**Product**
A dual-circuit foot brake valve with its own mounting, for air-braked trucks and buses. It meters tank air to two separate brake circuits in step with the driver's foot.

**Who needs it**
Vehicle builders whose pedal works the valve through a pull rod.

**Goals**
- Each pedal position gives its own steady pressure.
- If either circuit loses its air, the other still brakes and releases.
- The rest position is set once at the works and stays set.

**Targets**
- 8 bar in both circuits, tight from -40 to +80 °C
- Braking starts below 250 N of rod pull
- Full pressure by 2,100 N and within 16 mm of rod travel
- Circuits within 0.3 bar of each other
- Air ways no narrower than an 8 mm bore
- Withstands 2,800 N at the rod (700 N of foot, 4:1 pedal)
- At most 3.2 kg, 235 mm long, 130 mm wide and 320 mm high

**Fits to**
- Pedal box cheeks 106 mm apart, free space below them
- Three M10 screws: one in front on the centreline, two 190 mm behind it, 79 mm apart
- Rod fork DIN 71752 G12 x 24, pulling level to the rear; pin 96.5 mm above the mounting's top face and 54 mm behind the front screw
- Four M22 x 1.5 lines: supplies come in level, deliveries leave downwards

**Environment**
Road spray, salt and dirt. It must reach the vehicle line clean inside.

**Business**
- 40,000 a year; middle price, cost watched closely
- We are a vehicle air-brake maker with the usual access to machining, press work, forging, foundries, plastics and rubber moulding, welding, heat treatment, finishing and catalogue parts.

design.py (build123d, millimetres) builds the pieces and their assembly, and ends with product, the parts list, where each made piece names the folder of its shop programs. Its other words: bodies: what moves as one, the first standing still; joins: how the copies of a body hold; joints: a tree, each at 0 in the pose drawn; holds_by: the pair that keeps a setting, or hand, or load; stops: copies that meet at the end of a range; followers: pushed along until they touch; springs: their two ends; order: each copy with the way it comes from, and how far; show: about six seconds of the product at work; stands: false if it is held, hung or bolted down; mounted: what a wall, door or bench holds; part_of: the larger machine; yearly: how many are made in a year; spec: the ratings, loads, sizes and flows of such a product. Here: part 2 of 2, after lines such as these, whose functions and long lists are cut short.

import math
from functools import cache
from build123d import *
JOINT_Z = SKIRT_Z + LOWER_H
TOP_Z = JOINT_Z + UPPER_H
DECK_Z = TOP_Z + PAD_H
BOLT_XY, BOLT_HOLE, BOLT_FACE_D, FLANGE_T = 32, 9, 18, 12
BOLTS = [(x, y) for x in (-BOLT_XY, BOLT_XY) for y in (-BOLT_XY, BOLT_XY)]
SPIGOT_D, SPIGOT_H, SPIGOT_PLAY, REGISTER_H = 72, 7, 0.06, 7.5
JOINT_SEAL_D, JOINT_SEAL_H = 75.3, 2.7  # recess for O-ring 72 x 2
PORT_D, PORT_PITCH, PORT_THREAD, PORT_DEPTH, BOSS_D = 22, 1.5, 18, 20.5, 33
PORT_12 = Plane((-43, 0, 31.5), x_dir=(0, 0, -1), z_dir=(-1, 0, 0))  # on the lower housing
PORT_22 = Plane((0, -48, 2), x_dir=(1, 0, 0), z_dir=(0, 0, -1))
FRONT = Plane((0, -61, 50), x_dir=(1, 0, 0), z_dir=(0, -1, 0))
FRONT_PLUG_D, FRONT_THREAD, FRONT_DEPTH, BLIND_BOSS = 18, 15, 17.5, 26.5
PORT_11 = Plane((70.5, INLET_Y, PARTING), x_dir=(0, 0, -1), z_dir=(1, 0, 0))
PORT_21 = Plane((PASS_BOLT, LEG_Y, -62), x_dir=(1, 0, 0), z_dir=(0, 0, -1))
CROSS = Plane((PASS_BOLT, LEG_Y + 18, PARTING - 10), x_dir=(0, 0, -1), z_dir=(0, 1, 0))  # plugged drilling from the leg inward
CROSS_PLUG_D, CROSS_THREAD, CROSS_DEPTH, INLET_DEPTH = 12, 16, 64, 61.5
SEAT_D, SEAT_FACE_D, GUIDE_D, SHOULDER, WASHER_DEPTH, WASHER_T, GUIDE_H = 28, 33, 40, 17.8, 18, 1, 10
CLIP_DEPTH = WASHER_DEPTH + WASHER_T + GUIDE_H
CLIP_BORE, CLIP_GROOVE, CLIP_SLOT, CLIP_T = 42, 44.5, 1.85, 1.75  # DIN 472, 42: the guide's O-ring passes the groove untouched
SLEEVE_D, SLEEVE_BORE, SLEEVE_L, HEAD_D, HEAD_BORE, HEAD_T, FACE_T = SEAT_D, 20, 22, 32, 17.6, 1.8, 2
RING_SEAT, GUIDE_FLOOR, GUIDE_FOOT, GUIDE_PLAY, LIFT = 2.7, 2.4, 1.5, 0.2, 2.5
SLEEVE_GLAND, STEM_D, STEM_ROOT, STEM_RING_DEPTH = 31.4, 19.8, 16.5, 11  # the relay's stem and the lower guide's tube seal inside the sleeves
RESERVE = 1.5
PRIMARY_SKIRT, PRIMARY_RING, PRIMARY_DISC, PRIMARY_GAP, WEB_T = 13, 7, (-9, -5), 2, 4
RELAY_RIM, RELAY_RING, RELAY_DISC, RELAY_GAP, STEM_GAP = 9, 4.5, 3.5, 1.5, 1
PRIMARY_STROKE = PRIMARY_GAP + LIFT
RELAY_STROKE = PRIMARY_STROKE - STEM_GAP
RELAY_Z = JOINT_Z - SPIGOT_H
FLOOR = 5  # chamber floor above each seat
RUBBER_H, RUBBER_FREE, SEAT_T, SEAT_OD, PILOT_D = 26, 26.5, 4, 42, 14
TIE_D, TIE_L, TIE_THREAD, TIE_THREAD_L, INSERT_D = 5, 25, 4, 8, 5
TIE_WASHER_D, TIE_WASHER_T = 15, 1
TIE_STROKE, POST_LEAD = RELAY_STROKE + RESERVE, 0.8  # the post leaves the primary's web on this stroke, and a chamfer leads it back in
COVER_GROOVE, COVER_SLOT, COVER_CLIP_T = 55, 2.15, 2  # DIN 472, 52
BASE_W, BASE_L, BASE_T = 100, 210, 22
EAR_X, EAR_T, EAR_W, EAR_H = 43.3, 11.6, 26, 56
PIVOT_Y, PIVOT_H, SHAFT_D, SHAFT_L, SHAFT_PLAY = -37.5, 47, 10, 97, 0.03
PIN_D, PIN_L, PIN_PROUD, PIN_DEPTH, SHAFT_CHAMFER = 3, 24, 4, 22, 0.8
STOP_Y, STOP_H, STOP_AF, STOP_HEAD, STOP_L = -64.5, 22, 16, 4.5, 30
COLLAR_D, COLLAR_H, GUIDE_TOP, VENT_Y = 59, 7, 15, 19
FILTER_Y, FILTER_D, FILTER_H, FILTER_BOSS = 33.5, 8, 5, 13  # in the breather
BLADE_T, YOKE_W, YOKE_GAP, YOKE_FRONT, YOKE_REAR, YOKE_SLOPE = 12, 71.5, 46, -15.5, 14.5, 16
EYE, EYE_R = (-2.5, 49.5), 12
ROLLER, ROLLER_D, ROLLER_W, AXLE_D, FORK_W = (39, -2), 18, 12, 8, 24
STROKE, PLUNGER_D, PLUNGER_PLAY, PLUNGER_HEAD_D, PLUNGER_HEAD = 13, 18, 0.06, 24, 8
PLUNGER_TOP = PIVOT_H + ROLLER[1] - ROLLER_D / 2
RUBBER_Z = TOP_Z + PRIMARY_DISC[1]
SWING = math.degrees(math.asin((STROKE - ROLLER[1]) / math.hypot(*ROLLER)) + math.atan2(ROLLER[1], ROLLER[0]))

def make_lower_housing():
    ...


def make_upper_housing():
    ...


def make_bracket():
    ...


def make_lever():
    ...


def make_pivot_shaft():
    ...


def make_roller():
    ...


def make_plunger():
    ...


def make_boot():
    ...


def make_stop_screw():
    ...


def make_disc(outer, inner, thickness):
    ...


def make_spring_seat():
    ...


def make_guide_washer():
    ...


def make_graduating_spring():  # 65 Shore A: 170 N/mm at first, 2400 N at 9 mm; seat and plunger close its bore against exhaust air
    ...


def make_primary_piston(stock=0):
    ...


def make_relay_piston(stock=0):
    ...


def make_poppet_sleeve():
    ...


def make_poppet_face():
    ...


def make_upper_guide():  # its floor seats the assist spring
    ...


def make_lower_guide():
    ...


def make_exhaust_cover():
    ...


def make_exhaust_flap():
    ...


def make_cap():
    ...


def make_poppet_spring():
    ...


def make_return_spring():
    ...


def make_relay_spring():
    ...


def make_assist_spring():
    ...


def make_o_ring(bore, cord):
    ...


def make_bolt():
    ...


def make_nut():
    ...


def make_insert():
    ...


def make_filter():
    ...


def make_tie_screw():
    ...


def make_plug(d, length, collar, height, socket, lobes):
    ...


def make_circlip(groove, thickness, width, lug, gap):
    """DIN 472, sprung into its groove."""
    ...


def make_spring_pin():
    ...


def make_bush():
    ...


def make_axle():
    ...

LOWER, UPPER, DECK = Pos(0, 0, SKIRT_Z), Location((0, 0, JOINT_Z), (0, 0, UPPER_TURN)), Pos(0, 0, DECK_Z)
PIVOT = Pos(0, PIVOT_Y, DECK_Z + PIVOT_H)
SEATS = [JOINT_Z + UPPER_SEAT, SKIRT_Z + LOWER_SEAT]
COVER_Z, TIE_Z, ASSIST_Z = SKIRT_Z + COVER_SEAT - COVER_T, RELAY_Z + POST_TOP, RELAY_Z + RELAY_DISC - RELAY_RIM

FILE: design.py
PORTS = {"11": UPPER * PORT_11.location, "12": LOWER * PORT_12.location, "21": UPPER * PORT_21.location, "22": LOWER * PORT_22.location}
TAB_TURN = {"11": 90, "12": 0, "21": 45, "22": -160}
REAR = Plane(UPPER * CROSS.location)

if __name__ == "__main__":
    sleeve, face, washer = make_poppet_sleeve(), make_poppet_face(), make_guide_washer()
    poppet_spring, clip = make_poppet_spring(), make_circlip(CLIP_GROOVE, CLIP_T, 4.1, 5.9, 7.1)

    sleeve_ring, guide_ring, piston_ring = make_o_ring(SLEEVE_D, 2), make_o_ring(36.5, 2), make_o_ring(56.5, 3)
    stem_ring, bolt, bush, cap = make_o_ring(16.5, 2), make_bolt(), make_bush(), make_cap()
    tie_washer, ring_depth = make_disc(TIE_WASHER_D, TIE_D + 0.3, TIE_WASHER_T), WASHER_DEPTH + WASHER_T + RING_SEAT / 2
    assembly = Compound(children=[
        LOWER * make_lower_housing(),  # Lower housing-1
        UPPER * make_upper_housing(),  # Upper housing-1
        DECK * make_bracket(),  # Bracket-1
        Pos(0, 0, JOINT_Z - JOINT_SEAL_H / 2) * make_o_ring(SPIGOT_D, 2),  # Joint O-ring-1
        *[Location((x, y, JOINT_Z - FLANGE_T), (180, 0, 0)) * bolt for x, y in BOLTS],  # Housing bolt
        *[Pos(0, 0, z) * sleeve for z in SEATS],  # Poppet sleeve
        *[Pos(0, 0, z) * face for z in SEATS],  # Poppet face
        *[Pos(0, 0, z - WASHER_DEPTH) * poppet_spring for z in SEATS],  # Poppet spring
        *[Pos(0, 0, z - WASHER_DEPTH - WASHER_T) * washer for z in SEATS],  # Guide washer
        Pos(0, 0, SEATS[0] - CLIP_DEPTH) * make_upper_guide(),  # Upper guide-1
        Pos(0, 0, SEATS[1] - CLIP_DEPTH) * make_lower_guide(),  # Lower guide-1
        *[Pos(0, 0, z - ring_depth) * sleeve_ring for z in SEATS],  # Sleeve O-ring
        *[Pos(0, 0, z - ring_depth) * guide_ring for z in SEATS],  # Guide O-ring
        *[Pos(0, 0, z - CLIP_DEPTH - CLIP_T) * clip for z in SEATS],  # Guide circlip
        Pos(0, 0, COVER_Z) * make_exhaust_cover(),  # Exhaust cover-1
        Pos(0, 0, COVER_Z) * make_exhaust_flap(),  # Exhaust flap-1
        Pos(0, 0, COVER_Z - COVER_CLIP_T) * make_circlip(COVER_GROOVE, COVER_CLIP_T, 4.7, 6.7, 7.6),  # Cover circlip-1
        Pos(0, 0, RELAY_Z) * make_relay_piston(),  # Relay piston-1
        *[Pos(0, 0, z - STEM_RING_DEPTH) * stem_ring for z in SEATS],  # Stem O-ring
        Pos(0, 0, ASSIST_Z) * make_assist_spring(),  # Assist spring-1
        Pos(0, 0, TIE_Z) * make_insert(),  # Tie insert-1
        Pos(0, 0, TIE_Z) * make_tie_screw(),  # Tie screw-1
        *[Pos(0, 0, z) * tie_washer for z in (TIE_Z, TIE_Z + TIE_L - TIE_WASHER_T)],  # Tie washer
        Pos(0, 0, TIE_Z + TIE_WASHER_T) * make_relay_spring(),  # Relay spring-1
        Pos(0, 0, TOP_Z) * make_primary_piston(),  # Primary piston-1
        *[Pos(0, 0, z) * piston_ring for z in (TOP_Z - PRIMARY_RING, RELAY_Z - RELAY_RING)],  # Piston O-ring
        Pos(0, 0, SEATS[0] + FLOOR) * make_return_spring(),  # Return spring-1
        Pos(0, 0, RUBBER_Z) * make_graduating_spring(),  # Graduating spring-1
        Pos(0, 0, RUBBER_Z + RUBBER_H) * make_spring_seat(),  # Spring seat-1
        DECK * Pos(0, 0, PLUNGER_TOP) * make_plunger(),  # Plunger-1
        DECK * make_boot(),  # Boot-1
        Pos(0, FILTER_Y, TOP_Z) * make_filter(),  # Breather filter-1
        DECK * Pos(0, STOP_Y, STOP_H) * Rot(0, 0, 8) * make_stop_screw(),  # Stop screw-1
        DECK * Pos(0, STOP_Y, 0) * Rot(0, 0, 30) * make_nut(),  # Locknut-1
        PIVOT * make_lever(),  # Lever-1
        *[PIVOT * Rot(0, turn, 0) * Pos(0, 0, YOKE_W / 2) * bush for turn in (-90, 90)],  # Bush
        PIVOT * Pos(0, *ROLLER) * Rot(0, 90, 0) * make_roller(),  # Roller-1
        PIVOT * Pos(FORK_W / 2, *ROLLER) * Rot(0, -90, 0) * make_axle(),  # Roller axle-1
        PIVOT * Rot(0, 90, 0) * make_pivot_shaft(),  # Pivot shaft-1
        DECK * Pos(-EAR_X, PIVOT_Y, EAR_H + PIN_PROUD) * make_spring_pin(),  # Spring pin-1
        LOWER * FRONT.location * make_disc(24, FRONT_PLUG_D + 0.2, 1.5),  # Front sealing ring-1
        LOWER * FRONT.offset(1.5).location * Rot(0, 0, 30) * make_plug(FRONT_PLUG_D, 12, 24, 3.5, 11.3, True),  # Front plug-1
        REAR.location * make_disc(16, CROSS_PLUG_D + 0.2, 1.5),  # Rear sealing ring-1
        REAR.offset(1.5).location * make_plug(CROSS_PLUG_D, 12, 17, 3, 6, False),  # Rear plug-1
        *[place * Rot(0, 0, TAB_TURN[name]) * cap for name, place in PORTS.items()],  # Shipping cap
    ])

UP, DOWN = [0, 0, 1], [0, 0, -1]
BAR, FULL_FORCE = 8, 2400  # working pressure, and the plunger's force at it
ROD_FORCE = 700 * 4  # the driver's foot through a 4 : 1 pedal
RELEASED, APPLIED = {"lever": 0, "primary": 0}, {"lever": SWING, "primary": PRIMARY_STROKE}


def on_axis(z):
    return [0, 0, z]


def made(folder, material, finish):
    return {"folder": folder, "material": material, "finish": finish}


def o_ring(size):
    return {"bought": f"ORING {size}", "material": "rubber NBR", "finish": "black rubber"}


def bought(name, material, finish, grams, **more):
    return {"bought": name, "material": material, "finish": finish, "grams": grams, **more}


def male(d, pitch, start, end):
    return [{"male": True, "d": d, "pitch": pitch, "from": on_axis(start), "to": on_axis(end)}]


def put(*copies, way=UP, travel=60):
    return {"put": list(copies), "from": list(way), "travel": travel}


def valve_steps(n, guide, *rings):
    """Poppet, spring and guide go into a housing from below."""
    # The face comes moulded onto its sleeve and is not fitted by hand
    return [{"group": f"poppet {n}", "steps": [{"put": [f"Poppet sleeve-{n}"]}, put(f"Poppet face-{n}")]}, put(f"@poppet {n}", way=DOWN),
            put(f"Poppet spring-{n}", way=DOWN), put(f"Guide washer-{n}", way=DOWN),
            {"group": f"guide {n}", "steps": [{"put": [guide]}, put(f"Sleeve O-ring-{n}", f"Guide O-ring-{n}", *rings)]},
            put(f"@guide {n}", way=DOWN), put(f"Guide circlip-{n}", way=DOWN)]


def inside(name):
    return [round(v, 1) for v in (PORTS[name] * Pos(0, 0, -PORT_THREAD)).position]


def air(inlet, outlet, opens, shuts):
    return {"of": "air", "bar": BAR, "in": inlet, "out": outlet, "open": opens, "shut": shuts, "bore": 8}


def slide(name, body, z, travel, start=0, **more):
    return {"name": name, "type": "slide", "on": "frame", "moves": body, "at": on_axis(z), "axis": DOWN, "range": [start, travel], **more}


product = {
    "name": "Dual-circuit foot brake valve",
    "yearly": 40000,
    "part_of": "truck air brake",
    "stands": False,
    "mounted": ["Bracket-1"],
    "pieces": {
        "Lower housing": made("lower_housing", "aluminium A380", "#c4c2c2 aluminium"),
        "Upper housing": made("upper_housing", "aluminium A380", "#c6bc98 aluminium"),
        "Bracket": {**made("bracket", "aluminium A380", "#aaa7a4 aluminium"),
                    "threads": [{"male": False, "d": 8, "pitch": 1.25, "from": [0, STOP_Y, 0], "to": [0, STOP_Y, -BASE_T]}]},
        "Lever": made("lever", "ductile iron", "zinc steel"),
        "Pivot shaft": made("pivot_shaft", "alloy steel 42CrMo4", "zinc steel"),
        "Roller": made("roller", "bearing steel 100Cr6", "ground steel"),
        "Plunger": made("plunger", "case-hardening steel 16MnCr5", "zinc steel"),  # greased in its guide
        "Stop screw": {**made("stop_screw", "bolt steel 23MnB4", "blackened steel"), "threads": male(8, 1.25, -STOP_HEAD - 2, -STOP_HEAD - STOP_L)},
        "Boot": made("boot", "rubber CR", "black rubber"),
        "Spring seat": made("spring_seat", "structural steel S355", "zinc steel"),
        "Graduating spring": made("graduating_spring", "rubber NR", "black rubber"),
        "Primary piston": made("primary_piston", "PBT-GF30", "white plastic"),
        "Relay piston": made("relay_piston", "PBT-GF30", "white plastic"),
        "Poppet sleeve": made("poppet_sleeve", "aluminium 6061-T6", "aluminium"),

        "Poppet face": made("poppet_face", "rubber NBR", "black rubber"),
        "Upper guide": made("upper_guide", "acetal (POM)", "white plastic"),
        "Lower guide": made("lower_guide", "acetal (POM)", "white plastic"),
        "Guide washer": made("guide_washer", "stainless steel 304", "stainless steel"),
        "Poppet spring": made("poppet_spring", "stainless steel 304", "stainless steel"),
        "Return spring": made("return_spring", "spring steel", "zinc steel"),
        "Relay spring": made("relay_spring", "spring steel", "zinc steel"),
        "Assist spring": made("assist_spring", "spring steel", "zinc steel"),
        "Exhaust cover": made("exhaust_cover", "PBT-GF30", "black plastic"),
        "Exhaust flap": made("exhaust_flap", "rubber NBR", "black rubber"),
        "Shipping cap": made("shipping_cap", "LDPE", "#62b8ee plastic"),  # pulled out by its tab before the lines are fitted
        "Housing bolt": {"bought": "ISO4017 M8x90", "finish": "zinc steel"},  # class 8.8 with a thread-locking coat, 12 N m
        "Locknut": {"bought": "ISO4032 M8", "finish": "#d2cc9a zinc steel"},
        "Joint O-ring": o_ring("72x2"),
        "Piston O-ring": o_ring("56.5x3"),
        "Guide O-ring": o_ring("36.5x2"),
        "Sleeve O-ring": o_ring("28x2"),
        "Stem O-ring": o_ring("16.5x2"),
        "Guide circlip": bought("bore circlip DIN 472 42 x 1.75, groove 44.5 x 1.85", "spring steel", "blackened spring steel", 5.4),
        "Tie screw": bought("shoulder screw 5 x 25, M4, stainless, with a thread-locking coat", "stainless steel 304", "stainless steel", 6.4,
                            threads=male(TIE_THREAD, 0.7, -2, -TIE_THREAD_L)),
        "Tie washer": bought("large or penny washer ISO7093 M5, 15 x 1, zinc steel", "mild steel", "zinc steel", 1.2),
        "Tie insert": {"bought": "INSERT M4x8"},
        "Breather filter": bought("air filter plug 8 x 5, open-pored polyester felt", "felt", "white felt", 0.1),
        "Cover circlip": bought("bore circlip DIN 472 52 x 2, groove 55 x 2.15", "spring steel", "zinc steel", 9),
        "Spring pin": bought("slotted spring pin ISO 8752 3 x 24, heavy duty, 6.32 kN", "spring steel", "zinc steel", 0.8),  # drawn as driven in
        "Bush": bought("flanged composite bush 10 x 12 x 12, flange 18", "steel, bronze and PTFE", "tin", 4),
        "Roller axle": bought("hardened dowel pin 8 m6 x 24, steel, ISO 8734", "hardened steel, 60 HRC", "ground steel", 9.4),
        "Front plug": bought("screw plug M18x1.5 x 12, steel, six-lobed socket T55", "mild steel S235", "#dcdab0 zinc steel", 31,
                             threads=male(FRONT_PLUG_D, PORT_PITCH, -2.25, -12)),
        "Rear plug": bought("screw plug DIN908 M12x1.5, steel, hexagon socket 6", "mild steel S235", "#dcdab0 zinc steel", 13.4,
                            threads=male(CROSS_PLUG_D, PORT_PITCH, -2.25, -12)),
        "Front sealing ring": bought("flat sealing ring DIN 7603 18 x 24 x 1.5, aluminium, for M18", "aluminium, annealed", "aluminium", 0.8),
        "Rear sealing ring": bought("flat sealing ring DIN 7603 12 x 16 x 1.5, aluminium, for M12", "aluminium, annealed", "aluminium", 0.4),
    },
    "bodies": {
        "frame": [],
        "lever": ["Lever-1", "Bush-1", "Bush-2", "Roller axle-1"],
        "roller": ["Roller-1"],
        "plunger": ["Plunger-1", "Spring seat-1", "Boot-1"],  # only the boot's neck moves; its foot grips the bracket's collar
        "primary piston": ["Primary piston-1", "Piston O-ring-1"],
        "relay piston": ["Relay piston-1", "Piston O-ring-2", "Stem O-ring-1", "Tie insert-1", "Tie screw-1", "Tie washer-2"],
        "retainer": ["Tie washer-1"],
        "upper poppet": ["Poppet sleeve-1", "Poppet face-1"],
        "lower poppet": ["Poppet sleeve-2", "Poppet face-2"],
    },
    "joins": [
        # Bushes and spring pin are sold oversize and drawn at their fitted sizes
        ["Bush-1", "Lever-1", "press"], ["Bush-2", "Lever-1", "press"], ["Roller axle-1", "Lever-1", "press"],
        ["Spring pin-1", "Bracket-1", "press"], ["Spring pin-1", "Pivot shaft-1", "press"],
        ["Poppet face-1", "Poppet sleeve-1", "overmould"], ["Poppet face-2", "Poppet sleeve-2", "overmould"],
        ["Exhaust flap-1", "Exhaust cover-1", "snap"],
        ["Exhaust cover-1", "Lower housing-1", "press"],  # a push fit that may come out loose; the circlip is what holds it
        ["Boot-1", "Plunger-1", "snap"], ["Tie insert-1", "Relay piston-1", "press"], ["Breather filter-1", "Bracket-1", "press"],
        ["Guide circlip-1", "Upper housing-1", "snap"], ["Guide circlip-2", "Lower housing-1", "snap"], ["Cover circlip-1", "Lower housing-1", "snap"],
        # The caps' barbs catch in the threads, which are drawn plain
        ["Shipping cap-1", "Upper housing-1", "press"], ["Shipping cap-2", "Lower housing-1", "press"],
        ["Shipping cap-3", "Upper housing-1", "press"], ["Shipping cap-4", "Lower housing-1", "press"],
    ],
    "joints": [
        {"name": "lever", "type": "hinge", "on": "frame", "moves": "lever", "at": list(PIVOT.position), "axis": [-1, 0, 0], "range": [0, SWING],
         "holds_by": "hand"},  # the driver's foot holds it through the pedal rod, and the inner springs return it
        {"name": "roller", "type": "hinge", "on": "lever", "moves": "roller", "at": list((PIVOT * Pos(0, *ROLLER)).position), "axis": [1, 0, 0]},
        slide("plunger", "plunger", DECK_Z + COLLAR_H, STROKE),
        slide("primary", "primary piston", TOP_Z - PRIMARY_RING, PRIMARY_STROKE, -RESERVE, after={"lever": SWING}, holds_by="load"),
        slide("relay", "relay piston", RELAY_Z - RELAY_RING, RELAY_STROKE, -RESERVE),
        # The tie gives way when primary air drives the relay piston ahead, as when circuit 2 fails; on a quick release the primary then rises to its stop
        slide("tie", "retainer", TIE_Z, TIE_STROKE, on="relay piston", axis=UP, holds_by="load"),
        slide("upper inlet", "upper poppet", SEATS[0] - WASHER_DEPTH, LIFT),
        slide("lower inlet", "lower poppet", SEATS[1] - WASHER_DEPTH, RELAY_STROKE - RELAY_GAP),
    ],
    "stops": [
        {"joint": "lever", "at": 0, "between": ["Lever-1", "Stop screw-1"]},
        {"joint": "plunger", "at": STROKE, "between": ["Plunger-1", "Bracket-1"]},
        {"joint": "primary", "at": -RESERVE, "between": ["Primary piston-1", "Bracket-1"]},
        {"joint": "primary", "at": PRIMARY_STROKE, "between": ["Primary piston-1", "Upper housing-1"]},
        {"joint": "relay", "at": -RESERVE, "between": ["Relay piston-1", "Upper housing-1"]},
        {"joint": "relay", "at": RELAY_STROKE, "between": ["Relay piston-1", "Lower housing-1"]},
        {"joint": "tie", "at": 0, "between": ["Tie washer-1", "Relay piston-1"]},
        {"joint": "upper inlet", "at": 0, "between": ["Poppet face-1", "Upper housing-1"]},
        {"joint": "lower inlet", "at": 0, "between": ["Poppet face-2", "Lower housing-1"]},
    ],
    "followers": [
        {"joint": "plunger", "between": ["Plunger-1", "Roller-1"], "toward": -1},
        # The assist spring takes the relay piston down onto the lower poppet; primary air opens that, or, without air, the primary piston on the stem.
        {"joint": "relay", "between": ["Tie washer-1", "Primary piston-1"], "toward": 1},
        {"joint": "upper inlet", "between": ["Poppet face-1", "Primary piston-1"], "toward": -1},
        {"joint": "lower inlet", "between": ["Poppet face-2", "Relay piston-1"], "toward": -1},
    ],
    "springs": [
        {"copy": "Graduating spring-1", "from": ["primary piston", on_axis(RUBBER_Z)], "to": ["plunger", on_axis(RUBBER_Z + RUBBER_H)]},
        # The boot folds with next to no force; it is no working spring
        {"copy": "Boot-1", "from": ["frame", on_axis(DECK_Z + COLLAR_H)], "to": ["plunger", on_axis(DECK_Z + PLUNGER_TOP - PLUNGER_HEAD / 2)]},
        {"copy": "Return spring-1", "from": ["frame", on_axis(SEATS[0] + FLOOR)], "to": ["primary piston", on_axis(TOP_Z + PRIMARY_DISC[0])]},
        {"copy": "Relay spring-1", "from": ["retainer", on_axis(TIE_Z + TIE_WASHER_T)], "to": ["relay piston", on_axis(TIE_Z + TIE_L - TIE_WASHER_T)]},
        {"copy": "Assist spring-1", "from": ["relay piston", on_axis(ASSIST_Z)], "to": ["frame", on_axis(SEATS[0] - CLIP_DEPTH)]},
        *[{"copy": f"Poppet spring-{n}", "from": ["frame", on_axis(z - WASHER_DEPTH)], "to": [body, on_axis(z - FACE_T - HEAD_T)]}
          for n, z, body in zip((1, 2), SEATS, ("upper poppet", "lower poppet"))],
    ],
    "order": [
        {"put": ["Lower housing-1"]}, *valve_steps(2, "Lower guide-1", "Stem O-ring-2"),
        {"group": "exhaust", "steps": [{"put": ["Exhaust cover-1"]}, put("Exhaust flap-1", way=DOWN)]},
        put("@exhaust", way=DOWN), put("Cover circlip-1", way=DOWN),
        put("Front sealing ring-1", way=FRONT.z_dir), put("Front plug-1", way=FRONT.z_dir),
        put("Joint O-ring-1"),
        {"group": "relay", "steps": [{"put": ["Relay piston-1"]}, put("Piston O-ring-2", "Stem O-ring-1", "Tie insert-1"), put("Assist spring-1")]},
        {"group": "primary", "steps": [{"put": ["Primary piston-1"]}, put("Piston O-ring-1")]},
        # Both pistons are held in while the tie is screwed up; it then keeps them in the upper housing against their springs
        {"group": "upper", "steps": [{"put": ["Upper housing-1"]}, *valve_steps(1, "Upper guide-1"),
                                     put("Rear sealing ring-1", way=REAR.z_dir), put("Rear plug-1", way=REAR.z_dir),
                                     put("@relay", way=DOWN, travel=120), put("Return spring-1"), put("@primary"),
                                     put("Tie washer-1"), put("Relay spring-1"), put("Tie washer-2"), put("Tie screw-1")]},
        put("@upper", travel=120), put("Graduating spring-1"), put("Spring seat-1"),
        {"group": "plunger", "steps": [{"put": ["Plunger-1"]}, put("Boot-1", way=DOWN)]},
        {"group": "stop", "steps": [{"put": ["Stop screw-1"]}, put("Locknut-1", way=DOWN)]},
        {"group": "lever", "steps": [{"put": ["Lever-1"]}, put("Bush-1", way=(-1, 0, 0)), put("Bush-2", way=(1, 0, 0)),
                                     put("Roller-1", way=DOWN), put("Roller axle-1", way=(-1, 0, 0))]},
        # The spring pin is driven while the bracket lies on the press's anvil, before it goes onto the valve
        {"group": "bracket", "steps": [{"put": ["Bracket-1"]}, put("Breather filter-1", way=DOWN), put("@plunger"), put("@stop"),
                                       put("@lever"), put("Pivot shaft-1", way=(-1, 0, 0), travel=110), put("Spring pin-1")]},
        put("@bracket"), put(*[f"Housing bolt-{n}" for n in range(1, 5)], way=DOWN, travel=100),
        *[put(f"Shipping cap-{n}", way=Plane(place).z_dir, travel=20) for n, place in enumerate(PORTS.values(), 1)],
    ],
    "show": [
        {"move": {"lever": SWING / 2, "primary": PRIMARY_STROKE}, "seconds": 1.2},
        {"move": {"primary": PRIMARY_GAP}, "seconds": 0.8},
        {"move": APPLIED, "seconds": 1.5},
        {"move": RELEASED, "seconds": 2},
    ],
    "spec": {
        "grams": 2800,
        "mates": [["Upper housing-1", "M22x1.5"], ["Lower housing-1", "M22x1.5"]],
        # The foot is not on the lever: it works through the cab's pedal, whose rod gives the rated torque
        "work": [{"drive": "lever", "by": "foot", "out": "plunger", "travel": STROKE, "newtons": FULL_FORCE, "rated": ROD_FORCE * EYE[1]}],
        "loads": [{"in": "Upper housing-1", "bar": BAR}, {"in": "Lower housing-1", "bar": BAR},
                  {"on": "Lever-1", "newtons": ROD_FORCE, "way": [0, 1, 0], "at": list((PIVOT * Pos(0, *EYE)).position)}],
        "flows": [*[air(inside(f"1{n}"), inside(f"2{n}"), APPLIED, RELEASED) for n in (1, 2)],
                  *[air(inside(f"2{n}"), on_axis(COVER_Z + 8), RELEASED, APPLIED) for n in (1, 2)]],
    },
}
